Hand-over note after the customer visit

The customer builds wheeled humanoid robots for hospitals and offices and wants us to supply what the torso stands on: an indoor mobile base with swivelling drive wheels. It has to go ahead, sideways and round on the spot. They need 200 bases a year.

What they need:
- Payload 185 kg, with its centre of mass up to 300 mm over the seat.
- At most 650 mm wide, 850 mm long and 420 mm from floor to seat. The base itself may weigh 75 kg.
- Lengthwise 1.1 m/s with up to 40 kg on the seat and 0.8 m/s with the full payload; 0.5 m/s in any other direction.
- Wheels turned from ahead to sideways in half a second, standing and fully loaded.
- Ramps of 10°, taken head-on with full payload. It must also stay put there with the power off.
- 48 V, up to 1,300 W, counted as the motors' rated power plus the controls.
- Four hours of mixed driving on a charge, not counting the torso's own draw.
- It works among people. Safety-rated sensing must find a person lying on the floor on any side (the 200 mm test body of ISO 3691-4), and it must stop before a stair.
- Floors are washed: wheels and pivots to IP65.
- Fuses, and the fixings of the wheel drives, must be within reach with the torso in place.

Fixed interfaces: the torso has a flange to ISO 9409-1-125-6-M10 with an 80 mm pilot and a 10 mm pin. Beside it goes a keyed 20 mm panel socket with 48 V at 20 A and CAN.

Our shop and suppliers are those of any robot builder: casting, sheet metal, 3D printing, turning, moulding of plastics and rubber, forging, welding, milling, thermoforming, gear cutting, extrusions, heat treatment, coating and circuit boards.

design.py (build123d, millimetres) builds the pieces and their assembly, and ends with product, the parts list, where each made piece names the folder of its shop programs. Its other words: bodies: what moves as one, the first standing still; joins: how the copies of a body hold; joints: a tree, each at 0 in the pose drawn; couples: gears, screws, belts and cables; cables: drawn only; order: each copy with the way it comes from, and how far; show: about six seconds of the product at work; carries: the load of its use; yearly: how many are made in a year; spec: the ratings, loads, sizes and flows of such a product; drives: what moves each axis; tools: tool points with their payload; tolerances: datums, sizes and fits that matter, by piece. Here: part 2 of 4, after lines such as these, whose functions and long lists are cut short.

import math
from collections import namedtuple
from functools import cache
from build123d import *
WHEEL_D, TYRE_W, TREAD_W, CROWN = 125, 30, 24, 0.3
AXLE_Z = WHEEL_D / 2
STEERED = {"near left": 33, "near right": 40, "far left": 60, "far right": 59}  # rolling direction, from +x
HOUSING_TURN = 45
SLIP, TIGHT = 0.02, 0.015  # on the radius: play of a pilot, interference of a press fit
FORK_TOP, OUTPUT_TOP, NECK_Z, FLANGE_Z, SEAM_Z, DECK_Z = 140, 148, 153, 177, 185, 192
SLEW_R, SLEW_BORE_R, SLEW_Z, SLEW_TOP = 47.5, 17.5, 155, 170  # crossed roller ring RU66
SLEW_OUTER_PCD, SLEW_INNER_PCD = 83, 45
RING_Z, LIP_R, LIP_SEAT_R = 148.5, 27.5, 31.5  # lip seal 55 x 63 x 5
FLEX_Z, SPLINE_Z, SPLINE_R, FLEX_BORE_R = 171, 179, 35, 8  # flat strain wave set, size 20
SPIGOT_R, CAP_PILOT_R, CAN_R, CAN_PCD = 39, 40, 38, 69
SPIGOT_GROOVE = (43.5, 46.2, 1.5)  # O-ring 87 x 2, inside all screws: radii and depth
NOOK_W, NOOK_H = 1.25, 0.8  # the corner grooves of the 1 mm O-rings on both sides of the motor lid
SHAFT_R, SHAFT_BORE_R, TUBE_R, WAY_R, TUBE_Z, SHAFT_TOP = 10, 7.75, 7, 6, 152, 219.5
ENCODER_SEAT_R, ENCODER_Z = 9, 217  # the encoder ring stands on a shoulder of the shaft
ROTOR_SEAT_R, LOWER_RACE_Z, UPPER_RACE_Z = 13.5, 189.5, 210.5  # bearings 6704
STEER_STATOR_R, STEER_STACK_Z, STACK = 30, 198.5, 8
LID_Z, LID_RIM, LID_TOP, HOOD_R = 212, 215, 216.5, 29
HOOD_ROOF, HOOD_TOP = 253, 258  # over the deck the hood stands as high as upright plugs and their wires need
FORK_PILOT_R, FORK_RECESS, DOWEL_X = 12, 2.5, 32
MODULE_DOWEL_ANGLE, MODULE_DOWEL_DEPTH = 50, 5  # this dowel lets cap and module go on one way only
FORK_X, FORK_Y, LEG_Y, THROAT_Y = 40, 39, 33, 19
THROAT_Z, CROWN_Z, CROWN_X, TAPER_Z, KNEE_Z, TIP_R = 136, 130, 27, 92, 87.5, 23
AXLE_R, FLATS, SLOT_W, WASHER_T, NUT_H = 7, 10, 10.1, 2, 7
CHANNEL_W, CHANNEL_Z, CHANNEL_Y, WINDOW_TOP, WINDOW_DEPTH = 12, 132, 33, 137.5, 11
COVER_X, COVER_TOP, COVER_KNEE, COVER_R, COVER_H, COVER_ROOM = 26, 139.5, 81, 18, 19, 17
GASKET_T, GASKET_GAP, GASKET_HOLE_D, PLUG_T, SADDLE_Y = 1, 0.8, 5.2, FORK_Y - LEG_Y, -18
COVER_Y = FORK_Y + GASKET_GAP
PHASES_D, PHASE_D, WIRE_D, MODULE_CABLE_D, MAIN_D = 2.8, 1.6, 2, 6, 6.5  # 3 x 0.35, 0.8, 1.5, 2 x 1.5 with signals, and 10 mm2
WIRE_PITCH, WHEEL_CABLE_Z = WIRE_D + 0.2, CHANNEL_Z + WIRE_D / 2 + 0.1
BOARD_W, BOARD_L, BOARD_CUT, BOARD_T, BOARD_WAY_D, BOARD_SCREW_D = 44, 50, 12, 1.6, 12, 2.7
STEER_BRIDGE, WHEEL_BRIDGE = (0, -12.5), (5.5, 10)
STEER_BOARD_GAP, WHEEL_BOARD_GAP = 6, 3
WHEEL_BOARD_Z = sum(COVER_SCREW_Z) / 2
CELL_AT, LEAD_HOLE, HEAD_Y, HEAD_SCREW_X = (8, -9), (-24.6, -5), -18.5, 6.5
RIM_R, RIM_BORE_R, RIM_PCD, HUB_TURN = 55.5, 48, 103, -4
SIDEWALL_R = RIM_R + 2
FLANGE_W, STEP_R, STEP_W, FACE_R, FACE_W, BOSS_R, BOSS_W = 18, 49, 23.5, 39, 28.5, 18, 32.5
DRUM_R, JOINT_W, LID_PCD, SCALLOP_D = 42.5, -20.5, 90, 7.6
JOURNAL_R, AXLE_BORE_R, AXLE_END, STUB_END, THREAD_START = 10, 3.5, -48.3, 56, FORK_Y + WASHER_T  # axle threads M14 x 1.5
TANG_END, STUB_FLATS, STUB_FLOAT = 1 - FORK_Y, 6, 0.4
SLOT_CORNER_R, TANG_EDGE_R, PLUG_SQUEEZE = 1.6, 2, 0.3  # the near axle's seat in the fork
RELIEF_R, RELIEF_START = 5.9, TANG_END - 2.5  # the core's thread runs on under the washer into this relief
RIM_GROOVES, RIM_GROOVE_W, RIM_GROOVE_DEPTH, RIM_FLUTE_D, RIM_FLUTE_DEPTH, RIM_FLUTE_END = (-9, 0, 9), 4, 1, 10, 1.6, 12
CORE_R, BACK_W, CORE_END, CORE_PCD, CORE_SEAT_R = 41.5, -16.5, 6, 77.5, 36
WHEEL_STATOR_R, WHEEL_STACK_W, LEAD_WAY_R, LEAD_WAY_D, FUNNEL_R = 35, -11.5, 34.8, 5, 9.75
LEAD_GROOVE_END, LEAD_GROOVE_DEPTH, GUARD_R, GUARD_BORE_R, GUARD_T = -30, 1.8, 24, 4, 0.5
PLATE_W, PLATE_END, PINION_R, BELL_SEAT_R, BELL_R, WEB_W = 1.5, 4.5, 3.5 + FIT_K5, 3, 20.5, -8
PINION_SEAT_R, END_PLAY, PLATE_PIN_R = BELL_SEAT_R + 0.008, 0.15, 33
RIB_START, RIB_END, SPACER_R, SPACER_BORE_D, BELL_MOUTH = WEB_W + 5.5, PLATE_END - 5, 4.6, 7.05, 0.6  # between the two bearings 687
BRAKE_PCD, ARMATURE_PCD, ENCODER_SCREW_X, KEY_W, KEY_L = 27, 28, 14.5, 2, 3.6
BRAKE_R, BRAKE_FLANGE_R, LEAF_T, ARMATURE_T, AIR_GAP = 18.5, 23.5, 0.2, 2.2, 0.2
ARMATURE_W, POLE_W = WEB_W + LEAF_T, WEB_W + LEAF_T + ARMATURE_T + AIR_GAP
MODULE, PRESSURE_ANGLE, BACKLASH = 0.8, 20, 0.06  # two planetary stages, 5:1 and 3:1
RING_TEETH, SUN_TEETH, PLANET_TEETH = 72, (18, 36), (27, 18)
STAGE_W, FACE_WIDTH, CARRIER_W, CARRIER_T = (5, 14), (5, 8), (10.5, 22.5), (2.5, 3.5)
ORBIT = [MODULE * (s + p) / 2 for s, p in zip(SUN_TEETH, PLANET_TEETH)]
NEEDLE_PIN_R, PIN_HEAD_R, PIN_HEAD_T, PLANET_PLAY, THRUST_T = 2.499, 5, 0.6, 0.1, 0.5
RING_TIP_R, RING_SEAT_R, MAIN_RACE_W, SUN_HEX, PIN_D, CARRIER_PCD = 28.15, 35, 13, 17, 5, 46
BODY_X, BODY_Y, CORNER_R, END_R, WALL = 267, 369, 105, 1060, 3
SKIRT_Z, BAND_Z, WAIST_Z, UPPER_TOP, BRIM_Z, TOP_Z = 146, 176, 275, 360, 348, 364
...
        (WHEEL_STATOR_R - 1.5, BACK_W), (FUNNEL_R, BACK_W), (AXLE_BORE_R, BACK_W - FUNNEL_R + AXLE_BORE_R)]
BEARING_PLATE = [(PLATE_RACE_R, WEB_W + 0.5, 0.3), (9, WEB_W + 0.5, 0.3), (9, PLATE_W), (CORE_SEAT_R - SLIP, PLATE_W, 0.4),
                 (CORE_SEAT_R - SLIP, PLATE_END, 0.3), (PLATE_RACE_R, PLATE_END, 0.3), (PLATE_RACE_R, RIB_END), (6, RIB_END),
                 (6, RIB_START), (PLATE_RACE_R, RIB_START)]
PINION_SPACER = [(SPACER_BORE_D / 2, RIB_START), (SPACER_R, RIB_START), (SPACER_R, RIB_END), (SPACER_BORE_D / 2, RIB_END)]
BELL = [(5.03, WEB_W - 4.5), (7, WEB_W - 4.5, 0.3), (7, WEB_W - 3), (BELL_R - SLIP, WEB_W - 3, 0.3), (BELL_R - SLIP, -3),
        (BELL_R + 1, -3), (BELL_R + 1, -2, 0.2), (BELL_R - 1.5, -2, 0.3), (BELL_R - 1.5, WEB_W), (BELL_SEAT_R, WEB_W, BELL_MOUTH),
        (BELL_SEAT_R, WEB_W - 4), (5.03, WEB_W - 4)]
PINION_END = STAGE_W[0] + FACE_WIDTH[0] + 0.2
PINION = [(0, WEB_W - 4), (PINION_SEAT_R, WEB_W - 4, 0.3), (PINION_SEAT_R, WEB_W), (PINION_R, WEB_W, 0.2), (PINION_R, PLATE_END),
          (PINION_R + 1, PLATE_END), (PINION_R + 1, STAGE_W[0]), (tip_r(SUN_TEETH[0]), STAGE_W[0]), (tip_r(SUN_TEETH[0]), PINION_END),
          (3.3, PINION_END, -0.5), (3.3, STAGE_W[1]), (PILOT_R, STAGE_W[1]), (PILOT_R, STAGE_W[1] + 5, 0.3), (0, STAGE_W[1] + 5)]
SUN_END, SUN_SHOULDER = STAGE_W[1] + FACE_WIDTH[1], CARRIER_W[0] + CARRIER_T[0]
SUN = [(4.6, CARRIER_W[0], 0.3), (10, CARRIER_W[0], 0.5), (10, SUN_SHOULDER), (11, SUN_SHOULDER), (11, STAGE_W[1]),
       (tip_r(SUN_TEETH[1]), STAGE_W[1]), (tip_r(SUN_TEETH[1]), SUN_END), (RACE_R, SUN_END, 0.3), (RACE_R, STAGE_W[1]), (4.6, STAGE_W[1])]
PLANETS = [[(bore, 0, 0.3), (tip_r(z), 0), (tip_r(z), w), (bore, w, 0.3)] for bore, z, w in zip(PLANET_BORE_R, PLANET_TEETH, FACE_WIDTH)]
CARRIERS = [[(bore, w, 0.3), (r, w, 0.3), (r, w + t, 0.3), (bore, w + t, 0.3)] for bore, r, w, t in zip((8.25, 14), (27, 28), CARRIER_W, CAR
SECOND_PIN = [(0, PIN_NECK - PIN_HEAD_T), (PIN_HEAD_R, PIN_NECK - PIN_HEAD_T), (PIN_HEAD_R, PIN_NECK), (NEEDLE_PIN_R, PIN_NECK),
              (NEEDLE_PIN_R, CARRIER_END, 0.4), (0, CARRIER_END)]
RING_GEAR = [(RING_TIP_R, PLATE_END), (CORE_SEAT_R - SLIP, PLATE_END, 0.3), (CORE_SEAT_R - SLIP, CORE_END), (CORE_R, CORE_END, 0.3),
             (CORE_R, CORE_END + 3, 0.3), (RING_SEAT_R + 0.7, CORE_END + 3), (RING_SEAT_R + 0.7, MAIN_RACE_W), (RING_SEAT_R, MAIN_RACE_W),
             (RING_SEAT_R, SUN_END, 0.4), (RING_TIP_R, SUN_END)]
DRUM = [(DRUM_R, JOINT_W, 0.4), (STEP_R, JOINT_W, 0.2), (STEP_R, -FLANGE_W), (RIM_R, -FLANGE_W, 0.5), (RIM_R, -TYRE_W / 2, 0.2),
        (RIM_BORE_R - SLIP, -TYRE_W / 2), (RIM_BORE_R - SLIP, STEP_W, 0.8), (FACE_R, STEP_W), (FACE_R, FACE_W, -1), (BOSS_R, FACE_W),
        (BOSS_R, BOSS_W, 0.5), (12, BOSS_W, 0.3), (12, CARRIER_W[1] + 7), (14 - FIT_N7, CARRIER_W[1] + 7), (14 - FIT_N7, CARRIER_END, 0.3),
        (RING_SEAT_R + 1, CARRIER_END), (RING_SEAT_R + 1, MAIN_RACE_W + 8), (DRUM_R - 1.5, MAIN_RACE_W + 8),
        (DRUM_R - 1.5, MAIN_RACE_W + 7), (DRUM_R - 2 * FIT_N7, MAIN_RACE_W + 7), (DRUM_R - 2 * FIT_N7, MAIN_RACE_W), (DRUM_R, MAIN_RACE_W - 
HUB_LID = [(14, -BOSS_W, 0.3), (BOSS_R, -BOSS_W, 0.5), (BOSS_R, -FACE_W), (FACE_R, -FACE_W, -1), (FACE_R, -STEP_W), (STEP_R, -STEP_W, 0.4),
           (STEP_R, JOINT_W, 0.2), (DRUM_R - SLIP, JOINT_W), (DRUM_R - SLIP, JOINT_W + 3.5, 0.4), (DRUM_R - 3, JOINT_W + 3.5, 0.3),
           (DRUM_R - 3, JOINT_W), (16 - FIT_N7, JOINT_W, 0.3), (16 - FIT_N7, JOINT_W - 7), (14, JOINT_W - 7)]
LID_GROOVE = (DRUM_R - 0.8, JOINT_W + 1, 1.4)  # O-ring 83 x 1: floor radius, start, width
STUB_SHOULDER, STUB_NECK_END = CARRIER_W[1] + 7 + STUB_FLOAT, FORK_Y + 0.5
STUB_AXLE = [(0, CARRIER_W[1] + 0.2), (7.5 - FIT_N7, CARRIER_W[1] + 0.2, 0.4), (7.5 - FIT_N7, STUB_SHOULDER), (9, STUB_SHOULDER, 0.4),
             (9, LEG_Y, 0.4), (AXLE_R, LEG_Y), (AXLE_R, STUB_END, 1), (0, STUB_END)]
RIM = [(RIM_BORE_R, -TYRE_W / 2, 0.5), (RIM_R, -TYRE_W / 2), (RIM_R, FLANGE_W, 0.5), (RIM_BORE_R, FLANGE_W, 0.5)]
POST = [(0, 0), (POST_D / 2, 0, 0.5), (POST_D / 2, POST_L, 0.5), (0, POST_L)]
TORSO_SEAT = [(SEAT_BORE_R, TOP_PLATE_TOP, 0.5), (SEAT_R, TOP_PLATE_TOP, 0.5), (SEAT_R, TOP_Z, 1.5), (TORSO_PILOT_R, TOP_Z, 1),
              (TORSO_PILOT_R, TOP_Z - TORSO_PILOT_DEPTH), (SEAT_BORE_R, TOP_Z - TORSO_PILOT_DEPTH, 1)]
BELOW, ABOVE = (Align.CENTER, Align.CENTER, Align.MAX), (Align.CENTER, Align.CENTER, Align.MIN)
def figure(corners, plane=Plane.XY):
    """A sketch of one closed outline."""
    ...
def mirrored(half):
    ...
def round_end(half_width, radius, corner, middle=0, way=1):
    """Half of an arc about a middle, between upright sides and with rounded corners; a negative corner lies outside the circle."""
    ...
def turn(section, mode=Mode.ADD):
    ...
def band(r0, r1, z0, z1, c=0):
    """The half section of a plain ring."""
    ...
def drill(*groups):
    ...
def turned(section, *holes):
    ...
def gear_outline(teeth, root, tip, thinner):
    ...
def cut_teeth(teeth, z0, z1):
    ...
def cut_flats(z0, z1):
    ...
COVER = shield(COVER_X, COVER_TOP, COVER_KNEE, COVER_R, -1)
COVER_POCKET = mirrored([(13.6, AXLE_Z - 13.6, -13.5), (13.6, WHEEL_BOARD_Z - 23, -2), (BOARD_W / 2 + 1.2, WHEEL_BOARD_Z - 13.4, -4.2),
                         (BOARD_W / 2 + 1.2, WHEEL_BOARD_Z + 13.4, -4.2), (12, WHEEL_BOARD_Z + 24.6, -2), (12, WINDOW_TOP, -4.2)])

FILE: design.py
def make_side_cover():
    with BuildPart() as cover:
        extrude(figure(COVER, Plane.XZ.offset(COVER_Y)), amount=COVER_H, dir=NEAR)
        chamfer(cover.edges().group_by(Axis.Y)[0], 0.5)
        extrude(figure(COVER_POCKET, Plane.XZ.offset(COVER_Y)), amount=COVER_ROOM, dir=NEAR, mode=Mode.SUBTRACT)
        drill(COVER_HOLES)
    return cover.part


def gasket_sketch():
    with BuildSketch() as sketch:
        add(figure(COVER))
        add(figure(COVER_POCKET), mode=Mode.SUBTRACT)
        with Locations([(x, z) for x, _, z in COVER_HOLES.at]):
            Circle(GASKET_HOLE_D / 2, mode=Mode.SUBTRACT)
    return sketch.sketch


def make_cover_gasket():
    with BuildPart() as gasket:
        extrude(gasket_sketch(), amount=GASKET_T, dir=UP)
    return gasket.part


# Both rubber blocks are cut a tenth or more wider than the gap that they fill
PLUG_X = SLOT_W / 2 + 0.65
SLOT_PLUG = mirrored([(PLUG_X, AXLE_Z - COVER_R - 1, -0.5), *round_end(PLUG_X, JOURNAL_R - PLUG_SQUEEZE, -0.5, AXLE_Z, way=-1)])
SADDLE = mirrored([(1.5 * WIRE_PITCH, WHEEL_CABLE_Z + WIRE_D / 2, -0.8), (1.5 * WIRE_PITCH, CHANNEL_Z),
                   (CHANNEL_W / 2 + 0.6, CHANNEL_Z), (CHANNEL_W / 2 + 0.6, FORK_TOP + 1, -0.5)])


def make_slot_plug():
    with BuildPart() as plug:
        extrude(figure(SLOT_PLUG), amount=PLUG_T, dir=UP)
    return plug.part


def make_cable_saddle():
    with BuildPart() as saddle:
        extrude(figure(SADDLE), amount=PLUG_T, dir=UP)
    return saddle.part


# ---------------------------------------------------------------- wheel unit
# The flats' edges are rounded to enter the slot's corners; between them the journal stays as turned
TANG = mirrored([*reversed(round_end(FLATS / 2, JOURNAL_R + SLIP, TANG_EDGE_R, way=-1)), *round_end(FLATS / 2, JOURNAL_R + SLIP, TANG_EDGE_R)])


def make_motor_core():
    with BuildPart() as core:
        turn(CORE)
        turn(band(RELIEF_R, AXLE_R, RELIEF_START, TANG_END), Mode.SUBTRACT)
        with BuildSketch(Plane.XY.offset(AXLE_END)):
            Circle(JOURNAL_R + 1)
            add(figure(TANG), mode=Mode.SUBTRACT)
        extrude(amount=-LEG_Y - AXLE_END, mode=Mode.SUBTRACT)
        with BuildSketch(Plane.XY.offset(BACK_W - LEAD_GROOVE_DEPTH)):  # the leads lie in this groove, under the guard; the brake's passes the stator
            with Locations((0, (LEAD_GROOVE_END + LEAD_WAY_R) / 2)):
                SlotCenterToCenter(LEAD_WAY_R - LEAD_GROOVE_END, LEAD_WAY_D, rotation=90)
        extrude(amount=CORE_END - BACK_W + LEAD_GROOVE_DEPTH, mode=Mode.SUBTRACT)
        drill(CORE_THREADS, ENCODER_THREADS)
    return core.part


def make_stub_axle():
    with BuildPart() as axle:
        turn(STUB_AXLE)
        turn(band(FLATS / 2, AXLE_R, LEG_Y, STUB_NECK_END), Mode.SUBTRACT)
        cut_flats(STUB_END - STUB_FLATS, STUB_END)
    return axle.part


GUARD_HOLES = Holes("encoder screws", level(ENCODER_THREADS.at, GUARD_T), UP, 2.4, GUARD_T)


def make_lead_guard():
    return turned(band(GUARD_BORE_R, GUARD_R, 0, GUARD_T), GUARD_HOLES)


def make_bearing_plate():
    return turned(BEARING_PLATE, BRAKE_HOLES, PLATE_PIN_HOLE)


KEY_FLOOR, KEY_TOP, KEY_MIDDLE = BELL_SEAT_R - 1.2, BELL_SEAT_R + 1, WEB_W - 2  # keyway DIN 6885, 2 x 2


def make_rotor_bell():
    with BuildPart() as bell:
        turn(BELL)
        with Locations((KEY_TOP / 2, 0, KEY_MIDDLE)):
            Box(KEY_TOP, KEY_W, 4, mode=Mode.SUBTRACT)
        drill(LEAF_THREADS, RIVET_ROOM)
    return bell.part


def key_sketch():
    with BuildSketch(Plane.YZ.offset(KEY_FLOOR)) as sketch:
        with Locations((0, KEY_MIDDLE)):
            SlotOverall(KEY_L, KEY_W, rotation=90)
    return sketch.sketch


def make_pinion_shaft():
    with BuildPart() as shaft:
        turn(PINION)
        cut_teeth(SUN_TEETH[0], STAGE_W[0], PINION_END)
        extrude(key_sketch(), amount=KEY_W, mode=Mode.SUBTRACT)
    return shaft.part


def make_pinion_spacer():
    return turned(PINION_SPACER)


def make_sun_gear():
    with BuildPart() as sun:
        turn(SUN)
        cut_teeth(SUN_TEETH[1], STAGE_W[1], SUN_END)
        with BuildSketch(Plane.XY.offset(CARRIER_W[0])):
            Circle(12)
            add(figure(hexagon(SUN_HEX + 2 * TIGHT)), mode=Mode.SUBTRACT)
        extrude(amount=CARRIER_T[0], mode=Mode.SUBTRACT)
    return sun.part


def planet(stage):
    with BuildPart() as gear:
        turn(PLANETS[stage])
        cut_teeth(PLANET_TEETH[stage], 0, FACE_WIDTH[stage])
    return gear.part


def make_first_planet():
    return planet(0)


def make_second_planet():
    return planet(1)


def make_first_carrier():
    with BuildPart() as carrier:
        turn(CARRIERS[0])
        extrude(figure(hexagon(SUN_HEX), Plane.XY.offset(CARRIER_W[0])), amount=CARRIER_T[0], dir=UP, mode=Mode.SUBTRACT)
        drill(PIN_HOLES[0])
    return carrier.part


def make_second_carrier():
    return turned(CARRIERS[1], PIN_HOLES[1], CARRIER_THREADS)


def make_second_pin():
    return turned(SECOND_PIN)


RING_GAPS = (RING_TEETH, RING_TIP_R - 0.1, MODULE * (RING_TEETH / 2 + 1.25), -BACKLASH)


def make_ring_gear():
    with BuildPart() as ring:
        turn(RING_GEAR)
        extrude(Pos(0, 0, PLATE_END) * gear_outline(*RING_GAPS), amount=SUN_END - PLATE_END, dir=UP, mode=Mode.SUBTRACT)
        drill(GEAR_HOLES, GEAR_PIN_HOLE)
    return ring.part


def make_hub_drum():
    return turned(DRUM, HUB_THREADS, RIM_HOLES, JACK_THREADS, CARRIER_HOLES)


def make_hub_lid():
    with BuildPart() as lid:
        turn(HUB_LID)
        floor, start, width = LID_GROOVE
        turn(band(floor, DRUM_R, start, start + width), Mode.SUBTRACT)
        drill(HUB_HOLES, Holes("room for the rim screws", level(RIM_HOLES.at, -STEP_W), DOWN, SCALLOP_D, HUB_HOLES.depth))
    return lid.part


RIM_FLUTES = circle(2 * (RIM_R - RIM_FLUTE_DEPTH) + RIM_FLUTE_D, 6, -TYRE_W / 2, HUB_TURN)


def make_rim():
    """The tyre flows into its grooves and flutes, which key it sideways and against the torque."""
    with BuildPart() as rim:
        turn(RIM)
        for w in RIM_GROOVES:
            turn(band(RIM_R - RIM_GROOVE_DEPTH, RIM_R, w - RIM_GROOVE_W / 2, w + RIM_GROOVE_W / 2), Mode.SUBTRACT)
        drill(RIM_THREADS, Holes("flutes", RIM_FLUTES, DOWN, RIM_FLUTE_D, TYRE_W / 2 + RIM_FLUTE_END))
    return rim.part

def make_tyre():
    shoulder, root = AXLE_Z - CROWN, RIM_R - RIM_FLUTE_DEPTH - 0.2
    with BuildPart() as tyre:
        with BuildSketch(Plane.XZ):
            with BuildLine():
                Polyline((shoulder, -TREAD_W / 2), (SIDEWALL_R, -TYRE_W / 2), (root, -TYRE_W / 2),
                         (root, TYRE_W / 2), (SIDEWALL_R, TYRE_W / 2), (shoulder, TREAD_W / 2))
                ThreePointArc((shoulder, TREAD_W / 2), (AXLE_Z, 0), (shoulder, -TREAD_W / 2))
            make_face()
        revolve(axis=Axis.Z)
        add(make_rim(), mode=Mode.SUBTRACT)
    return tyre.part


# ---------------------------------------------------------------- body
def outline_arcs(offset):
    """The body's outline from the middle of its right side round the far end: the ends and radii of its lines and arcs."""
    cx = BODY_X - CORNER_R
    cy = BODY_Y - END_R + math.sqrt((END_R - CORNER_R) ** 2 - cx ** 2)
    grow = (END_R + offset) / (END_R - CORNER_R)
    tx, ty, side = cx * grow, BODY_Y - END_R + (cy - BODY_Y + END_R) * grow, BODY_X + offset
    return [((side, cy), 0), ((tx, ty), CORNER_R + offset), ((-tx, ty), END_R + offset), ((-side, cy), CORNER_R + offset)]


def trace(start, steps):
    for end, radius in steps:
        RadiusArc(start, end, -radius) if radius else Line(start, end)
        start = end


def outline(offset, z=0):
    far = outline_arcs(offset)
    steps = far + [((-x, -y), r) for (x, y), r in far]
    with BuildSketch(Plane.XY.offset(z)) as sketch:
        with BuildLine():
            trace(steps[-1][0], steps)
        make_face()
    return sketch.sketch


def side_offset(side, z):
    """The offset of a shell's outer face at a height, on the run of its wall that is nearest."""
    (z0, a), (z1, b) = next((pair for pair in zip(side, side[1:]) if z <= pair[1][0]), side[-2:])
    return a + (b - a) * (z - z0) / (z1 - z0)


def tub(side, closed, inset=0, past=0, radius=EDGE_R):
    """A solid with the shell's wall, inset all round; closed is the rounded end (-1 top, 0 bottom), and the other runs past the rim."""
    heights, way = [z for z, _ in side], 1 if closed else -1
    heights[closed] -= way * inset
    heights[-1 - closed] -= way * past
    leans = [math.atan2(a - b, z1 - z0) for (z0, a), (z1, b) in zip(side, side[1:])]
    drops = [0, *[inset * math.tan((a + b) / 2) for a, b in zip(leans, leans[1:])], 0]  # keep the wall even at a step
    with BuildPart() as solid:
        loft([outline(side_offset(side, z) - inset, z - drop) for z, drop in zip(heights, drops)], ruled=True)
        fillet(solid.edges().group_by(Axis.Z)[closed], radius - inset)
    return solid.part


def dish(inset=0):
    floor, lean = TOP_PLATE_TOP + WALL - inset, inset * math.tan(math.pi / 8)
    top = TOP_Z - inset
    return [(0, floor), (DISH_FLOOR_R + lean, floor, -5 - inset), (DISH_R + lean, top, inset - 8), (DISH_R + 12, top), (DISH_R + 12, top + 5), (0, top + 5)]


def panel_outline(grow=0):
    k, corner = grow * 0.3, -4.2 - grow  # corner radius
    return mirrored([(PANEL_X + grow, PANEL_Z - grow, corner), (PANEL_X + grow, PANEL_TOP + grow, corner),
                     (DIP_X - k, PANEL_TOP + grow, corner), (DIP_FLAT_X - k, DIP_Z + grow, corner)])


def oblong(x, z, height, corner):
    return mirrored([(x, z - height / 2, -corner), (x, z + height / 2, -corner)])


WINDOW = oblong(WINDOW_X, WINDOW_Z, WINDOW_H, 3.2)  # corner radii
SEAM_Y = 351.6  # the floor of the two seams in the band


def ledge_opening(z=0):
    with BuildSketch(Plane.XY.offset(z)) as opening:
        add(outline(LEDGE))
        with Locations(POWER_AT):
            RectangleRounded(2 * (FUSE_NOTCH_X - POWER_AT[0]), POWER_BOARD[1], 10)
    return opening.sketch


def make_lower_shell():
    with BuildPart() as shell:
        add(tub(LOWER_SIDE, -1))
        add(tub(LOWER_SIDE, -1, WALL, 1), mode=Mode.SUBTRACT)
        extrude(ledge_opening(WAIST_Z), amount=-2 * WALL, mode=Mode.SUBTRACT)
        for opening in (panel_outline(), WINDOW):
            extrude(figure(opening, Plane.XZ.offset(BODY_Y - 45)), amount=60, dir=NEAR, mode=Mode.SUBTRACT)
        with Locations([(side * SEAM_X, -SEAM_Y - 5, (SKIRT_Z + PANEL_Z) / 2) for side in (-1, 1)]):
            Box(SEAM_W, 10, PANEL_Z - SKIRT_Z + 2, mode=Mode.SUBTRACT)
        drill(LOWER_HOLES, *BLOCK_HOLES)
    return shell.part


def make_upper_shell():
    with BuildPart() as shell:
        add(tub(UPPER_SIDE, 0))
        add(tub(UPPER_SIDE, 0, WALL, 1), mode=Mode.SUBTRACT)
        extrude(ledge_opening(WAIST_Z), amount=2 * WALL, mode=Mode.SUBTRACT)
        drill(UPPER_HOLES, CHARGE_HOLE, ISOLATOR_HOLE, ISOLATOR_PASSES)
    return shell.part


def top_cover_solid(inset=0, past=0):
    with BuildPart() as solid:
        add(tub(COVER_SIDE, -1, inset, past))
        with Locations((0, SEAT_Y)):
            add(turned(dish(inset)), mode=Mode.SUBTRACT)
    return solid.part


def top_cover_half(end):
    """The half of the top toward the near end (-1) or the far end (1)."""
    with BuildPart() as cover:
        add(top_cover_solid())
        add(top_cover_solid(WALL, 10), mode=Mode.SUBTRACT)
        split(bisect_by=Plane((0, SEAT_Y + end * SPLIT_W / 2, 0), z_dir=(0, end, 0)))
        for at, radius in DISH_OPENINGS.values():
            with Locations((*at, TOP_PLATE_TOP)):
                Cylinder(radius, 4 * WALL, mode=Mode.SUBTRACT)
        drill(DISH_HOLES[end])
    return cover.part


def make_top_cover():
    return top_cover_half(-1)


def make_far_top_cover():
    return top_cover_half(1)


def on_panel(x, z, offset=PANEL_FACE):
    """The plane on the near end at x and z, with its normal outward."""
    centre, radius = END_R - BODY_Y, END_R + offset
    out = Vector(x, -math.sqrt(radius ** 2 - x ** 2)) / radius
    return Plane(Vector(0, centre, z) + out * radius, x_dir=(-out.Y, out.X, 0), z_dir=out)


def stop_dish(wall):
    """The stop button's dish, or its back, which keeps one wall from its floor and its slope."""
    grow = wall / 2
    with BuildPart() as cup:
        with BuildSketch(on_panel(*STOP_AT).offset(0.5 - wall)):
            Ellipse(STOP_DISH[0] + grow, STOP_DISH[1] + grow)
        with BuildSketch(on_panel(*STOP_AT).offset(-STOP_DISH_DEPTH - wall)):
            Ellipse(12 + grow, 11 + grow)
        loft()
    return cup.part


PANEL_LOW, PANEL_HIGH, PANEL_DRAFT = PANEL_Z - PANEL_LAP, WINDOW_Z + WINDOW_H / 2 + 3.2, 1
PANEL_FRAME = mirrored([(PANEL_X + PANEL_LAP, PANEL_LOW, -5), (PANEL_X + PANEL_LAP, PANEL_TOP + PANEL_LAP, -5),
                        (WINDOW_X + PANEL_LAP, PANEL_TOP + PANEL_LAP), (WINDOW_X + PANEL_LAP, PANEL_HIGH, -2)])


def behind_panel(wall):
    """All that lies behind the control panel's face, or behind its back, which is one wall further in."""
    low, high = PANEL_LOW - 30, PANEL_HIGH + 30
    with BuildPart() as recess:
        extrude(figure(panel_outline(wall), Plane.XZ.offset(BODY_Y)), amount=55, dir=FAR, taper=PANEL_DRAFT)
        extrude(outline(PANEL_FACE - wall, low), amount=high - low, mode=Mode.SUBTRACT)
        for side in (-1, 1):  # the splayed ends of the recess
            splay = [(side * x, y + wall) for x, y in ((PANEL_FLAT_X - 8, -336.3), (PANEL_X + 8, -338), (PANEL_X + 8, -300), (PANEL_FLAT_X - 8, -300))]
            extrude(figure(splay, Plane.XY.offset(low)), amount=high - low, dir=UP, mode=Mode.SUBTRACT)
    with BuildPart() as solid:
        loft([outline(side_offset(LOWER_SIDE[2:], z) - WALL - 0.1 - wall, z) for z in (low, high)], ruled=True)
        add(recess.part, mode=Mode.SUBTRACT)
        add(stop_dish(wall), mode=Mode.SUBTRACT)
        if wall:  # the dish takes the blow on the stop button, so its root is rounded
            fillet(solid.edges(Select.LAST).sort_by(SortBy.LENGTH)[-1], STOP_ROOT_R)
        pocket = oblong(PANE_X + 0.5 + wall, WINDOW_Z, WINDOW_H + 2 * wall, 3.2 + wall)
        extrude(figure(pocket, Plane.XZ.offset(-PANE_Y - wall)), amount=12, dir=NEAR, taper=-PANEL_DRAFT, mode=Mode.SUBTRACT)
    return solid.part


def make_control_panel():
    with BuildPart() as panel:
        add(behind_panel(0))
        extrude(figure(PANEL_FRAME, Plane.XZ.offset(BODY_Y - 70)), amount=80, dir=NEAR, mode=Mode.INTERSECT)
        add(behind_panel(PANEL_WALL), mode=Mode.SUBTRACT)
        extrude(figure(oblong(PANE_X - 3.5, WINDOW_Z, WINDOW_H - 8, 2), Plane.XZ.offset(-PANE_Y)), amount=10, dir=FAR, mode=Mode.SUBTRACT)
        for seat, d in ((on_panel(*STOP_AT).offset(-STOP_DISH_DEPTH), 16.8), *[(on_panel(*at), 12.8) for at in BUTTONS_AT]):
            with Locations(Plane(seat.offset(-PANEL_WALL / 2).origin, z_dir=NEAR)):
                Cylinder(d / 2, 8, mode=Mode.SUBTRACT)
    return panel.part


PANE = oblong(PANE_X, 0, WINDOW_H - 1, 3)


def make_window():
    with BuildPart() as pane:
        extrude(figure(PANE), amount=PANE_T, dir=UP)
    return pane.part


SENSOR_X, SENSOR_Y, SENSOR_LAND_Y, SENSOR_Z = 259, 24.5, 13, SKIRT_Z - 2.5
BLOCK_BACK, BLOCK_RELIEF, BLOCK_FOOT_TOP = BODY_X + 2.3, BODY_X + 3, SKIRT_Z - 0.3
BLOCK_LAND = (BLOCK_SCREW_Z - 5, BLOCK_SCREW_Z + 5)  # the strip that bears on the shell
BLOCK_INSERTS = Holes("heat-set inserts", [(BLOCK_BACK, s * BLOCK_SCREW_Y, BLOCK_SCREW_Z) for s in (-1, 1)], (-1, 0, 0), 5, 9, blind=True)
SENSOR_LEAD = Holes("sensor lead", [(SENSOR_X + 2, 0, SENSOR_Z)], DOWN, 3, BLOCK_FOOT_TOP - SENSOR_Z)
SENSOR_POCKETS = [(floor, mirrored([(SENSOR_Y + 4.5, BLOCK_Z - 12), (SENSOR_Y + 4.5, top, -4.2)]))
                  for floor, top in ((BLOCK_RELIEF + 2.5, BLOCK_Z + 20), (SENSOR_X - 0.3, SENSOR_Z))]


def make_side_block():
    section = [(BLOCK_X, BLOCK_Z), (BLOCK_OUT, BLOCK_Z, BLOCK_BEVELS[0]), (BLOCK_OUT, BLOCK_TOP, BLOCK_BEVELS[1]), (BLOCK_RELIEF, BLOCK_TOP),
               (BLOCK_RELIEF, BLOCK_LAND[1]), (BLOCK_BACK, BLOCK_LAND[1]), (BLOCK_BACK, BLOCK_LAND[0]), (BLOCK_RELIEF, BLOCK_LAND[0]),
               (BLOCK_RELIEF, BLOCK_FOOT_TOP), (BLOCK_X, BLOCK_FOOT_TOP)]
    with BuildPart() as block:
        extrude(figure(section, Plane.XZ), amount=BLOCK_Y, both=True)
        for floor, pocket in SENSOR_POCKETS:
            extrude(figure(pocket, Plane.YZ.offset(floor)), amount=BLOCK_OUT - floor, dir=(1, 0, 0), mode=Mode.SUBTRACT)
        drill(BLOCK_INSERTS, SENSOR_LEAD)
    return block.part


# ---------------------------------------------------------------- frame
def deck_sketch():
    with BuildSketch() as relief:  # room for the control panel and its buttons
        with Locations((0, -BODY_Y)):
            Rectangle(2 * (PANEL_X + PANEL_LAP + 2), 140)
        add(outline(PANEL_FACE - WALL - 1), mode=Mode.SUBTRACT)
        with Locations((STOP_AT[0], -BODY_Y), ((BUTTONS_AT[0][0] + BUTTONS_AT[1][0]) / 2, -BODY_Y)):
            RectangleRounded(58, 104, 6)
    with BuildSketch() as deck:
        add(outline(DECK_EDGE))
        add(relief.sketch, mode=Mode.SUBTRACT)
    return deck.sketch


def make_deck():
    with BuildPart() as deck:
        extrude(Pos(0, 0, DECK_Z) * deck_sketch(), amount=DECK_T, dir=UP)
        drill(Holes("module pilots", level(MODULES_AT.values(), DECK_TOP), UP, 2 * CAP_PILOT_R, DECK_T))
        drill(MOUNT_HOLES, DECK_DOWELS, NOSE_HOLES, PLUG_HOLES, SCANNER_THREADS, BEAM_THREADS, UNIT_THREADS, POWER_THREADS, SENSOR_WAYS)
    return deck.part


def make_cross_member():
    with BuildPart() as beam:
        Box(BEAM_L, BEAM_W, BEAM_H, align=ABOVE)
        drill(BEAM_HOLES, BEAM_POST_HOLES)
    return beam.part


def make_post():
    return turned(POST, *POST_THREADS)


SOCKET_HOLE_D = TORSO_SOCKET_D + 0.5


def top_plate_sketch():
    with BuildSketch() as sketch:
        RectangleRounded(*TOP_PLATE, 20)
        with Locations(TORSO_SOCKET_AT):
            Circle(SOCKET_HOLE_D / 2, mode=Mode.SUBTRACT)
    return sketch.sketch


def make_top_plate():
    with BuildPart() as plate:
        extrude(Pos(0, 0, TOP_PLATE_Z) * top_plate_sketch(), amount=TOP_PLATE_T, dir=UP)
        drill(PLATE_POST_HOLES, SEAT_THREADS, PLATE_DOWELS, DISH_THREADS)
    return plate.part


def seat_slot():
    hole, slot = (Vector(p) for p in SEAT_DOWELS_AT)
    with BuildSketch(Plane(slot, x_dir=hole - slot, z_dir=UP)) as sketch:
        SlotOverall(SEAT_SLOT_L, SEAT_SLOT_W)
    return sketch.sketch


def make_torso_seat():
    with BuildPart() as seat:
        turn(TORSO_SEAT)
        drill(SEAT_HOLES, SEAT_DOWEL, TORSO_THREADS, TORSO_PIN)
        extrude(seat_slot(), amount=-SEAT_T, mode=Mode.SUBTRACT)
        chamfer(seat.edges(Select.LAST).group_by(Axis.Z)[-1], SEAT_CHAMFER)
    return seat.part


STRAP_X = BATTERY[0] / 2 + 1
STRAP_HOLES = Holes("screws", [(side * STRAP_SCREW_X, 0, SHEET_T) for side in (-1, 1)], UP, 5, SHEET_T)


def make_battery_strap():
    x, z, t, inside, outside = STRAP_X, STRAP_H, SHEET_T, -BEND_R, -BEND_R - SHEET_T
    under = [(x + STRAP_FOOT, 0), (x, 0, outside), (x, z, inside)]
    over = [(x + STRAP_FOOT, t), (x + t, t, inside), (x + t, z + t, outside)]
    with BuildPart() as strap:
        extrude(figure(mirrored(under) + mirrored(over)[::-1], Plane.XZ), amount=STRAP_W / 2, both=True)
        drill(STRAP_HOLES)
    return strap.part


CAMERA_SCREWS = [(side * 10, 0, WINDOW_Z - DECK_TOP) for side in (-1, 1)]
BRACKET_HOLES = Holes("deck screws", level(BRACKET_SCREWS, SHEET_T), UP, 4.5, SHEET_T)
CAMERA_HOLES = Holes("camera screws", CAMERA_SCREWS, NEAR, 3.4, SHEET_T)


def make_camera_bracket():
    t = SHEET_T
    section = [(0, 0, -BEND_R - t), (BRACKET_FOOT, 0), (BRACKET_FOOT, t), (t, t, -BEND_R), (t, BRACKET_H), (0, BRACKET_H)]
    with BuildPart() as bracket:
        extrude(figure(section, Plane.YZ), amount=BRACKET_W / 2, both=True)
        drill(BRACKET_HOLES, CAMERA_HOLES)
    return bracket.part


def make_power_board():
    with BuildPart() as board:
        Box(*POWER_BOARD, BOARD_T, align=ABOVE)
        drill(Holes("screws", level(POWER_SCREWS, BOARD_T), UP, POWER_SCREW_D, BOARD_T))
    return board.part


# ---------------------------------------------------------------- standard parts
KEY_SIZE = {2: 1.5, 2.5: 2, 3: 2.5, 4: 3, 5: 4, 6: 5, 8: 6}


@cache
def screw(head, d, length):
    """ISO 4762 ("cap"), ISO 7380 ("button") or ISO 10642 ("sunk")."""
    r = d / 2
    if head == "cap":
        top, wide = d, {2: 3.8, 2.5: 4.5, 3: 5.5, 4: 7, 5: 8.5, 6: 10, 8: 13}[d] / 2
        shape = [(r, 0), (wide, 0), (wide, top, 0.08 * d)]
    elif head == "button":
        top, wide = 0.55 * d, 0.95 * d
        shape = [(r, 0), (wide, 0), (wide, 0.1 * d), (0.75 * d, 0.38 * d), (0.42 * d, top)]
    else:
        top, shape = 0, [(r, -0.62 * d), (1.12 * d, 0)]
    with BuildPart() as part:
        turn([(0, -length), (r, -length, 0.1 * d), *shape, (0, top)])
        with BuildSketch(Plane.XY.offset(top)):
            RegularPolygon(KEY_SIZE[d] * (0.5 if head == "cap" else 0.4), 6, major_radius=False)
        extrude(amount=-0.42 * d, mode=Mode.SUBTRACT)
    return part.part


def ring(r0, r1, z0, z1, c=0):
    return turned(band(r0, r1, z0, z1, c))


def race(bore, outside, width, inner):
    split, groove = bore / 2 + 0.16 * (outside - bore), bore / 2 + 0.08 * (outside - bore)
    if inner:
        return turned([(bore / 2, 0, 0.3), (split, 0), (split, 0.3 * width), (groove, 0.3 * width), (groove, 0.7 * width),
                       (split, 0.7 * width), (split, width), (bore / 2, width, 0.3)])
    split, groove, low, high = split + 0.05, groove + 0.05, 0.3 * width + 0.03, 0.7 * width - 0.03
    return turned([(split, 0), (outside / 2, 0, 0.3), (outside / 2, width, 0.3), (split, width), (split, high), (groove, high), (groove, low), (split, low)])


def nut(d, flats, height):
    with BuildPart() as part:
        with BuildSketch():
            RegularPolygon(flats / 2, 6, major_radius=False)
        extrude(amount=height)
        turn([(d / 2, 0), (flats / 2, 0), (0.59 * flats, height / 5), (0.59 * flats, 0.8 * height), (flats / 2, height), (d / 2, height)], Mode.INTERSECT)
    return part.part


def lip_seal(shaft, outside, width):
    """The lip is drawn 0.1 into its shaft."""
    r0, r1 = shaft / 2, outside / 2
    return turned([(r1, 0, 0.3), (r1, width, 0.3), (r1 - 1, width), (r1 - 1, 1), (r0 + 1.2, 1), (r0 + 1, width - 0.5),
                   (r0 - 0.1, width - 0.8), (r0 - 0.1, width - 1.3), (r0 + 0.4, 0)])


def o_ring(bore, cord):
    with BuildPart() as part:
        Torus((bore + cord) / 2, cord / 2)
    return part.part


def gland():
    with BuildPart() as part:
        turn([(3.1, -8), (6, -8, 0.5), (6, 5.5), (8.3, 5.5), (8.3, 22, -3), (3.1, 22)])
        with BuildSketch():
            RegularPolygon(7.5, 6, major_radius=False)
            Circle(4, mode=Mode.SUBTRACT)
        extrude(amount=3.5)
    return part.part


# ---------------------------------------------------------------- bought units
SLEW_TAPPED = through_thread("", circle(SLEW_INNER_PCD, 8, SLEW_Z, 22.5), DOWN, 4, SLEW_TOP - SLEW_Z)
BRAKE_TAPPED = through_thread("", level(BRAKE_HOLES.at, PLATE_W), UP, 3, 6)
LEAF_SCREWS = Holes("", level(LEAF_THREADS.at, ARMATURE_W), UP, 2.6, LEAF_T)
LEAF_RIVETS = Holes("", level(RIVET_ROOM.at, ARMATURE_W), UP, 2, LEAF_T)
CAMERA_TAPPED = through_thread("", CAMERA_SCREWS, FAR, 3, 5)


def slewing_outer():
    return turned([(33.1, SLEW_Z + 0.6), (37, SLEW_Z + 0.6), (37, SLEW_Z), (SLEW_R, SLEW_Z, 0.6), (SLEW_R, SLEW_TOP, 0.6),
                   (37, SLEW_TOP), (37, SLEW_TOP - 0.6), (33.1, SLEW_TOP - 0.6)],
                  Holes("", level(SLEW_HOLES, SLEW_Z), DOWN, 4.5, SLEW_TOP - SLEW_Z))


def slewing_inner():
    return turned([(SLEW_BORE_R, SLEW_Z, 0.6), (29.5, SLEW_Z), (29.5, SLEW_Z + 0.6), (33.05, SLEW_Z + 0.6), (33.05, SLEW_TOP - 0.6),
                   (29.5, SLEW_TOP - 0.6), (29.5, SLEW_TOP), (SLEW_BORE_R, SLEW_TOP, 0.6)], SLEW_TAPPED)


def circular_spline():
    return turned(band(25.9, SPLINE_R, SPLINE_Z, SEAM_Z, 0.3), Holes("", level(SPLINE_THREADS.at, SEAM_Z), UP, 3.4, SEAM_Z - SPLINE_Z))


def flexspline():
    return turned([(FLEX_BORE_R, FLEX_Z, 0.3), (25.4, FLEX_Z, -1), (25.4, SPLINE_Z), (25.85, SPLINE_Z), (25.85, SEAM_Z), (24.9, SEAM_Z),
                   (24.9, FLEX_Z + 0.5, -0.5), (16, FLEX_Z + 0.5), (16, FLEX_Z + 3), (FLEX_BORE_R, FLEX_Z + 3)],
                  Holes("", level(FLEX_THREADS.at, FLEX_Z + 3), UP, 4.5, 3))


def wave_generator():
    return turned([(SHAFT_R, SEAM_Z - 3), (17, SEAM_Z - 3), (17, SPLINE_Z), (24.85, SPLINE_Z, 0.4), (24.85, SEAM_Z, 0.3), (SHAFT_R, SEAM_Z, 0.3)],
                  Holes("", WAVE_THREADS.at, UP, 3.4, 3))


def stator(bore_r, outer_r, z, coils):
    """A laminated stack from z, with coils that stand 3 out at each end."""
    with BuildPart() as part:
        turn(band(bore_r, outer_r - SLIP, z, z + STACK, 0.3))
        with BuildSketch(Plane.YZ.offset(bore_r + 1.5), mode=Mode.PRIVATE) as coil:
            with Locations((0, z + STACK / 2)):
                RectangleRounded(5.6 * (bore_r + 1.5) / coils, STACK + 6, 2.5)
        wound = extrude(coil.sketch, amount=outer_r - bore_r - 4.2, mode=Mode.PRIVATE)
        with PolarLocations(0, coils):
            add(wound)
    return part.part


def steering_rotor():
    r, z = SHAFT_R + SLIP, STEER_STACK_Z - 0.5
    return turned([(r, LOWER_RACE_Z + 4), (r + 1, LOWER_RACE_Z + 4), (r + 1, z), (17.5, z), (17.5, z + STACK + 1), (r + 1, z + STACK + 1),
                   (r + 1, UPPER_RACE_Z), (r, UPPER_RACE_Z)])


def encoder_head():
    with BuildPart() as part:
        with Locations((0, HEAD_Y, LID_TOP)):
            Box(18, 8, 1, align=ABOVE)
            Box(8, 8, 3.2, align=ABOVE)
        drill(Holes("", level(HEAD_THREADS.at, LID_TOP + 1), UP, 2.2, 1))
    return part.part


def wheel_encoder():
    with BuildPart() as part:
        with Locations((0, 0, BACK_W + GUARD_T)):
            Box(2 * ENCODER_SCREW_X + 5, 8, 1, align=ABOVE)
            Box(5, 4.4, 1.8, align=ABOVE)
        drill(Holes("", level(ENCODER_THREADS.at, BACK_W + GUARD_T + 1), UP, 2.2, 1))
    return part.part


def brake_magnet():
    return turned([(9.3, POLE_W, 0.3), (BRAKE_R, POLE_W, 0.3), (BRAKE_R, PLATE_W - 3), (BRAKE_FLANGE_R, PLATE_W - 3, 0.3),
                   (BRAKE_FLANGE_R, PLATE_W, 0.3), (9.3, PLATE_W, 0.3)], BRAKE_TAPPED)


def brake_spring():
    """A flat ring, screwed to the bell and riveted to the armature in turn: it carries the torque and lets the armature cross the air gap."""
    return turned(band(11, 17, WEB_W, ARMATURE_W), LEAF_SCREWS, LEAF_RIVETS)


def brake_armature():
    """It is drawn released, and stands clear of the screws' heads."""
    with BuildPart() as part:
        turn(band(9.7, BRAKE_R, ARMATURE_W, ARMATURE_W + ARMATURE_T, 0.3))
        drill(Holes("", LEAF_SCREWS.at, DOWN, 5.5, ARMATURE_T))
        with Locations(LEAF_RIVETS.at):
            Cylinder(LEAF_RIVETS.d / 2, LEAF_T, align=BELOW)
        with Locations(level(LEAF_RIVETS.at, WEB_W)):
            Cylinder(1.75, 0.8, align=BELOW)
    return part.part


def block(*size):
    with BuildPart() as part:
        Box(*size, align=ABOVE)
    return part.part


def parallel_key():
    with BuildPart() as part:
        extrude(key_sketch(), amount=KEY_W)
    return part.part


def unit(name, fins=0, studs=0, nose=False):
    length, width, height = UNITS[name].size
    with BuildPart() as part:
        Box(length, width, height, align=ABOVE)
        fillet(part.edges().filter_by(Axis.Z), 3)
        Box(length + 2 * EAR, min(width - 6, 30), EAR_T, align=ABOVE)
        drill(Holes("", [(side * (length + EAR) / 2, 0, EAR_T) for side in (-1, 1)], UP, 4.5, EAR_T))
        with Locations((0, 0, height)):
            if fins:
                with GridLocations((length - 10) / fins, 0, fins, 1):
                    Box(3, width, 5, align=BELOW, mode=Mode.SUBTRACT)
            if studs:
                with GridLocations(2 * studs, 0, 2, 1):
                    Cylinder(4, STUD_H, align=ABOVE)
        if nose:
            Cylinder(NOSE_R, NOSE_L, align=BELOW)
            with Locations(Pos(NOSE_R, 0, 6 - NOSE_L) * Rot(0, 90 + LOOK_DOWN, 0)):
                Cylinder(3.5, 5, mode=Mode.SUBTRACT)
    return part.part


def scanner():
    """It hangs by two ears, head down, and its plug stands up through the deck."""
    neck = SCAN_Z + SCANNER_HEAD_H / 2 - DECK_Z
    with BuildPart() as part:
        turn([(0, neck - SCANNER_HEAD_H), (SCANNER_HEAD_R, neck - SCANNER_HEAD_H, -3), (SCANNER_HEAD_R, neck), (SCANNER_R, neck, 1), (SCANNER_R, 0),
              (SCANNER_PLUG_D / 2, 0), (SCANNER_PLUG_D / 2, SCANNER_PLUG_H, 0.5), (0, SCANNER_PLUG_H)])
        Box(2 * (SCANNER_R + EAR), 16, EAR_T, align=BELOW)
        drill(SCANNER_EARS)
    return part.part


BATTERY_POLES = {"plus": 118, "minus": -23, "signal": -110, "charge": CHARGE_Y}  # y of the terminals on its right face
POLE_Z = 300


def battery():
    with BuildPart() as part:
        Box(*BATTERY, align=ABOVE)
        fillet(part.edges(), 4)
        with Locations(*[Plane((BATTERY[0] / 2, y, POLE_Z - DECK_TOP), z_dir=(1, 0, 0)) for y in BATTERY_POLES.values()]):
            Cylinder(7, 8, align=ABOVE)
    return part.part


def camera():
    with BuildPart() as part:
        with BuildSketch(Plane.XZ):
            with Locations((0, WINDOW_Z - DECK_TOP)):
                RectangleRounded(42, 42, 8)
        extrude(amount=23)
        with Locations(*[Plane((side * 9, -23, WINDOW_Z - DECK_TOP), z_dir=NEAR) for side in (-1, 1)]):
            Cylinder(5, 2, mode=Mode.SUBTRACT)
        drill(CAMERA_TAPPED)
    return part.part


SPACER_L = WAIST_Z - WALL - DECK_TOP


def shell_spacer():
    with BuildPart() as part:
        with BuildSketch():
            RegularPolygon(4, 6, major_radius=False)
        extrude(amount=SPACER_L)
        Cylinder(2, 6, align=BELOW)
        drill(through_thread("", [(0, 0, SPACER_L)], UP, 4, 10))
    return part.part


# ---------------------------------------------------------------- bought fittings of the body
def stop_button():
    with BuildPart() as part:
        turn([(0, -22), (7.5, -22, 0.5), (7.5, -8), (8, -8), (8, 0), (9.5, 0), (9.5, 1.5), (6, 1.5), (6, 6), (9, 6), (8.5, 14, -1.5), (0, 14.5)])
        with Locations((0, 0, 9)):
            with PolarLocations(9.6, 12):
                Cylinder(1.4, 7, mode=Mode.SUBTRACT)
    return part.part


def push_button():
    return turned([(0, -12), (6, -12, 0.5), (6, 0), (7, 0), (7, 0.8), (5, 2.5), (3.9, 2.5), (3.9, 1.5), (3.5, 1.5), (3.5, 2.8, -0.5), (0, 2.8)])


CELL_R, CELL_T, CELL_FLOOR, STRIP_T, TAB_Y, PLUS_X = 10, 3.2, 1, 0.3, -12.5, 4  # CR2032, IEC 60086
CELL_FACE = CELL_FLOOR + STRIP_T + CELL_T


def minus_contact():
    with BuildPart() as strip:
        with Locations((0, TAB_Y / 2, -CELL_FLOOR)):
            Box(2.5, -TAB_Y, STRIP_T, align=BELOW)
    return strip.part


def plus_contact():
    """It presses on the cell's can from the side."""
    with BuildPart() as strip:
        with Locations((PLUS_X, TAB_Y / 2, -CELL_FACE)):
            Box(2.5, -TAB_Y, 2 * STRIP_T, align=ABOVE)
        Cylinder(CELL_R, 4 * CELL_FACE, mode=Mode.SUBTRACT)
    return strip.part

def cell_holder():
    bay, rim, lip = CELL_R + 0.15, CELL_R + 1.5, CELL_FACE + 0.5
    with BuildPart() as holder:
        turn([(0, -CELL_FLOOR), (bay, -CELL_FLOOR), (bay, -CELL_FACE), (CELL_R - 0.5, -CELL_FACE), (bay, -lip), (rim, -lip), (rim, 0), (0, 0)])
        add([minus_contact(), plus_contact()], mode=Mode.SUBTRACT)
    return holder.part


def grommet(hole, bore, grip):
    r, lip = hole / 2, hole / 2 + 0.6
    return turned([(bore / 2, -grip - 0.8), (r, -grip - 0.8), (lip, -grip), (r, -grip), (r, 0), (lip, 0), (lip, 0.8), (bore / 2, 0.8)])


def charge_socket():
    return turned([(0, -16), (8, -16, 0.5), (8, 0), (10, 0), (10, 2, 0.5), (8, 2), (8, 6, 0.5), (6.5, 6), (6.5, -4), (0, -4)])


ISOLATOR_TAPPED = through_thread("", [(side * ISOLATOR_SCREW_X, 0, -FLANK_T) for side in (-1, 1)], UP, 4, ISOLATOR_FLANGE_T)


def isolator():
    """Its flange lies behind the wall; the knob stays inside the outline of the safety edge."""
    with BuildPart() as part:
        turn([(0, -ISOLATOR_L), (18, -ISOLATOR_L, -2), (18, -FLANK_T), (ISOLATOR_NECK_D / 2, -FLANK_T), (ISOLATOR_NECK_D / 2, 2, 0.5), (0, 2)])
        with BuildSketch(Plane.XY.offset(-FLANK_T)):
            RectangleRounded(2 * ISOLATOR_SCREW_X + 12, 38, 6)
        extrude(amount=-ISOLATOR_FLANGE_T)
        with BuildSketch(Plane.XY.offset(2)):
            SlotOverall(ISOLATOR_NECK_D - 2, 6)
        extrude(amount=10)
        with Locations([(side * ISOLATOR_STUD_X, 0, -ISOLATOR_L) for side in (-1, 1)]):
            Cylinder(4, STUD_H, align=BELOW)
        drill(ISOLATOR_TAPPED)
    return part.part


TORSO_SOCKET_L = 22


def torso_socket():
    r = TORSO_SOCKET_D / 2
    return turned([(0, -TORSO_SOCKET_L), (r - 1, -TORSO_SOCKET_L, 0.5), (r - 1, -13), (r, -13, 0.5), (r, 0), (SOCKET_FLANGE_R, 0), (SOCKET_FLANGE_R, 2, 0.5),
                   (r + 1, 2), (r + 1, 8, 0.5), (r - 1, 8), (r - 1, -4), (0, -4)])


def cliff_sensor():
    section = [(SENSOR_X, SENSOR_Z), (SENSOR_X, BLOCK_Z - 3, 1), (BLOCK_OUT - 2, BLOCK_Z - 3, 3), (BLOCK_OUT - 1, BLOCK_Z + 18, 2),
               (BLOCK_RELIEF + 2.5, BLOCK_Z + 18), (BLOCK_RELIEF + 2.5, SENSOR_Z)]
    with BuildPart() as part:
        extrude(figure(section, Plane.XZ), amount=SENSOR_Y, both=True)
        flanks = mirrored([(SENSOR_LAND_Y, BLOCK_Z - 3), (SENSOR_Y, BLOCK_Z + 0.5), (SENSOR_Y, BLOCK_Z + 18)])
        extrude(figure(flanks, Plane.YZ.offset(SENSOR_X)), amount=BLOCK_OUT - SENSOR_X, mode=Mode.INTERSECT)
    return part.part


def safety_edge():
    """A ribbed switching profile that clips on the skirt's edge, from one side block to the other."""
    x, z = BODY_X, SKIRT_Z
    ribs = [(x + out, z + up) for k in range(3) for out, up in ((5.4, 3.6 * k - 0.8), (5.4, 3.6 * k + 1.2), (4.4, 3.6 * k + 1.8), (4.4, 3.6 * k + 2.3))]
    section = [(x - 3, z - 2, 0.6), (x + 4.2, z - 2), *ribs[:-1], (x + 2.1, z + 9), (x + 2.5, z), (x - 0.5, z), (x - 0.4, z + 8), (x - 3, z + 8)]
    start = BLOCK_Y + 0.5
    with BuildPart() as part:
        with BuildLine() as path:
            trace((x, start), [*outline_arcs(0), ((-x, start), 0)])
        sweep(figure(section, Plane.XZ.offset(-start)), path.wire())
    return part.part


# ---------------------------------------------------------------- where each copy of a module's pieces stands
HERE, FLIP = [Location()], Rot(180, 0, 0)
HOUSINGS = {corner: Pos(*at) * Rot(0, 0, HOUSING_TURN) for corner, at in MODULES_AT.items()}
FORKS = {corner: Pos(*at) * Rot(0, 0, STEERED[corner]) for corner, at in MODULES_AT.items()}
AXLE = Pos(0, 0, AXLE_Z) * Rot(-90, 0, 0)
LEG_FACE = Plane.XZ.offset(FORK_Y).location
STEER_BOARD, WHEEL_BOARD = Pos(0, 0, LID_TOP + STEER_BOARD_GAP), LEG_FACE * Pos(0, WHEEL_BOARD_Z, WHEEL_BOARD_GAP)
FIRST_STAGE = AXLE * Rot(0, 0, 360 / RING_TEETH)  # turned by one tooth of the ring, so that the second sun meshes


def heads(holes, lift=0):
    """The places of the screws of a group of holes: in the counterbore if there is one, else lift above the mouth."""
    return [Plane(p, z_dir=holes.out).location * Pos(0, 0, -holes.bore[1] if holes.bore else lift) for p in holes.at]


def at_z(*heights):
    return [Pos(0, 0, z) for z in heights]


def on(frame, places):
    return [frame * p for p in places]


def orbit(stage, z):
    return [Rot(0, 0, 120 * k) * Pos(ORBIT[stage], 0, z) for k in range(3)]


# link: {piece: places}. "frame" and "steering rotor" are placed with the housing, the others with the fork.
LINKS = {
    "frame": {
        "Steering housing": HERE, "Slewing outer ring": HERE, "Seal ring": HERE, "Output seal": [Pos(0, 0, RING_Z + 6) * FLIP],
        "Stop pin": [Pos(*STOP_HOLE.at[0][:2], SLEW_Z - 10)], "Outer ring screw": heads(RING_HOLES),
        "Seal ring dowel": [Pos(*RING_DOWEL.at[0])], "Module dowel": heads(MODULE_DOWEL, -MODULE_DOWEL_DEPTH),
        "Circular spline": HERE, "Spline screw": heads(SPLINE_THREADS, SEAM_Z - SPLINE_Z), "Cap O-ring": at_z(SEAM_Z - 0.8),
        "Spigot O-ring": at_z(SEAM_Z - SPIGOT_GROOVE[2] / 2), "Motor O-ring": at_z(LID_Z - NOOK_H / 2), "Hood O-ring": at_z(LID_RIM + NOOK_H / 2),
        "Cap": HERE, "Cap screw": heads(CAP_HOLES), "Steering stator": HERE, "Shaft bearing outer": at_z(LOWER_RACE_Z, UPPER_RACE_Z),
        "Shaft wave washer": at_z(UPPER_RACE_Z + 4), "Motor lid": HERE, "Motor lid screw": heads(MOTOR_LID_HOLES),
        "Encoder head": HERE, "Head screw": heads(HEAD_THREADS, 1),
        "Steering board": [STEER_BOARD], "Steering board spacer": heads(LID_THREADS),
        "Steering board screw": heads(LID_THREADS, STEER_BOARD_GAP + BOARD_T),
        "Hood": HERE, "Hood screw": heads(LID_PASSES, HOOD_HOLES.depth), "Gland": heads(GLAND_THREAD), "Lead grommet": heads(LID_LEAD),
        "Board grommet": [STEER_BOARD * Pos(0, 0, BOARD_T)],
        **dict.fromkeys(("Cell holder", "Minus contact", "Plus contact"), [Pos(*CELL_AT, HOOD_ROOF)]),
        "Backup cell": [Pos(*CELL_AT, HOOD_ROOF - CELL_FLOOR - STRIP_T) * FLIP]},
    "steering rotor": {
        "Steering shaft": HERE, "Wave generator": HERE, "Wave screw": heads(WAVE_THREADS, 3), "Steering rotor": HERE,
        "Shaft bearing inner": at_z(LOWER_RACE_Z, UPPER_RACE_Z), "Encoder ring": at_z(ENCODER_Z)},
    "fork": {
        "Output neck": HERE, "Slewing inner ring": HERE, "Inner ring screw": heads(NECK_HOLES), "Flexspline": HERE,
        "Flexspline screw": heads(FLEX_THREADS, 3), "Cable tube": HERE, "Fork": HERE, "Fork dowel": [Pos(DOWEL_X, 0, THROAT_Z)],
        "Fork screw": [Pos(x, y, CROWN_Z) * FLIP for x, y, _ in FORK_PASSES.at],
        "Wheel board": [WHEEL_BOARD], "Wheel board spacer": heads(LEG_THREADS), "Wheel board screw": heads(LEG_THREADS, WHEEL_BOARD_GAP + BOARD_T),
        "Thermal pad": [LEG_FACE * Pos(0, WHEEL_BOARD_Z) * Pos(*WHEEL_BRIDGE)], "Cover gasket": [LEG_FACE * Pos(0, 0, -0.1)], "Side cover": HERE,
        "Cover screw": heads(COVER_HOLES),
        "Gasket spacer": heads(COVER_THREADS), "Slot plug": [LEG_FACE * Pos(0, 0, -PLUG_T)], "Cable saddle": [Plane.XZ.offset(-SADDLE_Y).location],
        "Motor core": [AXLE], "Wheel stator": [AXLE * Rot(0, 0, 10)], "Lead guard": on(AXLE, at_z(BACK_W)),
        "Wheel encoder": [AXLE], "Encoder screw": on(AXLE, heads(ENCODER_THREADS, GUARD_T + 1)),
        "Bearing plate": [AXLE], "Plate pin": [AXLE * Pos(0, -PLATE_PIN_R, PLATE_W)],
        "Pinion bearing outer": on(AXLE, at_z(WEB_W + 0.5, RIB_END)), "Brake magnet": [AXLE],
        "Brake screw": on(AXLE, heads(BRAKE_HOLES)), "Ring gear": [AXLE], "Ring gear screw": on(AXLE, heads(CORE_THREADS, GEAR_HOLES.depth)),
        "Near bearing inner": on(AXLE, at_z(JOINT_W - 7)), "Main bearing inner": on(AXLE, at_z(MAIN_RACE_W)),
        "Far bearing inner": on(AXLE, at_z(CARRIER_W[1])), "Stub axle": [AXLE],
        "Axle washer": on(AXLE, at_z(-THREAD_START, FORK_Y)), "Axle nut": on(AXLE, at_z(-THREAD_START - NUT_H, THREAD_START))},
    "wheel rotor": {
        "Pinion shaft": [FIRST_STAGE], "Pinion key": [FIRST_STAGE], "Pinion bearing inner": on(AXLE, at_z(WEB_W + 0.5, RIB_END)),
        "Pinion spacer": [AXLE], "Pinion shim": on(AXLE, at_z(WEB_W)), "Rotor bell": [FIRST_STAGE], "Wheel rotor": [AXLE], "Brake armature": [FIRST_STAGE],
        "Brake spring": [FIRST_STAGE], "Armature screw": on(FIRST_STAGE, heads(LEAF_SCREWS)), "Encoder magnet": on(AXLE, at_z(WEB_W - 5.5)),
        "Pilot bearing inner": on(AXLE, at_z(STAGE_W[1]))},
    "carrier": {
        "First carrier": [FIRST_STAGE], "Sun gear": [FIRST_STAGE], "First pin": on(FIRST_STAGE, orbit(0, CARRIER_W[0] + CARRIER_T[0] - 8)),
        "Planet shim": on(FIRST_STAGE, orbit(0, CARRIER_W[0] - THRUST_T)),
        "Planet bearing inner": on(FIRST_STAGE, orbit(0, STAGE_W[0])), "Pilot bearing outer": on(AXLE, at_z(STAGE_W[1]))},
    "wheel": {
        "Hub drum": [AXLE], "Second carrier": [AXLE], "Carrier screw": on(AXLE, heads(CARRIER_HOLES)), "Second pin": on(AXLE, orbit(1, 0)),
        "Thrust washer": on(AXLE, orbit(1, CARRIER_W[1] - THRUST_T)),
        "Hub lid": [AXLE], "Lid screw": on(AXLE, heads(HUB_HOLES)), "Lid O-ring": on(AXLE, at_z(LID_GROOVE[1] + LID_GROOVE[2] / 2)),
        "Near bearing outer": on(AXLE, at_z(JOINT_W - 7)), "Main bearing outer": on(AXLE, at_z(MAIN_RACE_W)),
        "Far bearing outer": on(AXLE, at_z(CARRIER_W[1])), "Near seal": on(AXLE, at_z(-BOSS_W)), "Far seal": [AXLE * Pos(0, 0, BOSS_W + 0.1) * FLIP],
        "Rim": [AXLE], "Tyre": [AXLE], "Rim screw": on(AXLE, heads(RIM_HOLES))},
    "first planet": {"First planet": on(FIRST_STAGE, orbit(0, STAGE_W[0])), "Planet bearing outer": on(FIRST_STAGE, orbit(0, STAGE_W[0]))},
    "second planet": {"Second planet": on(AXLE, orbit(1, STAGE_W[1])), "Needle cage": on(AXLE, orbit(1, STAGE_W[1]))},
}
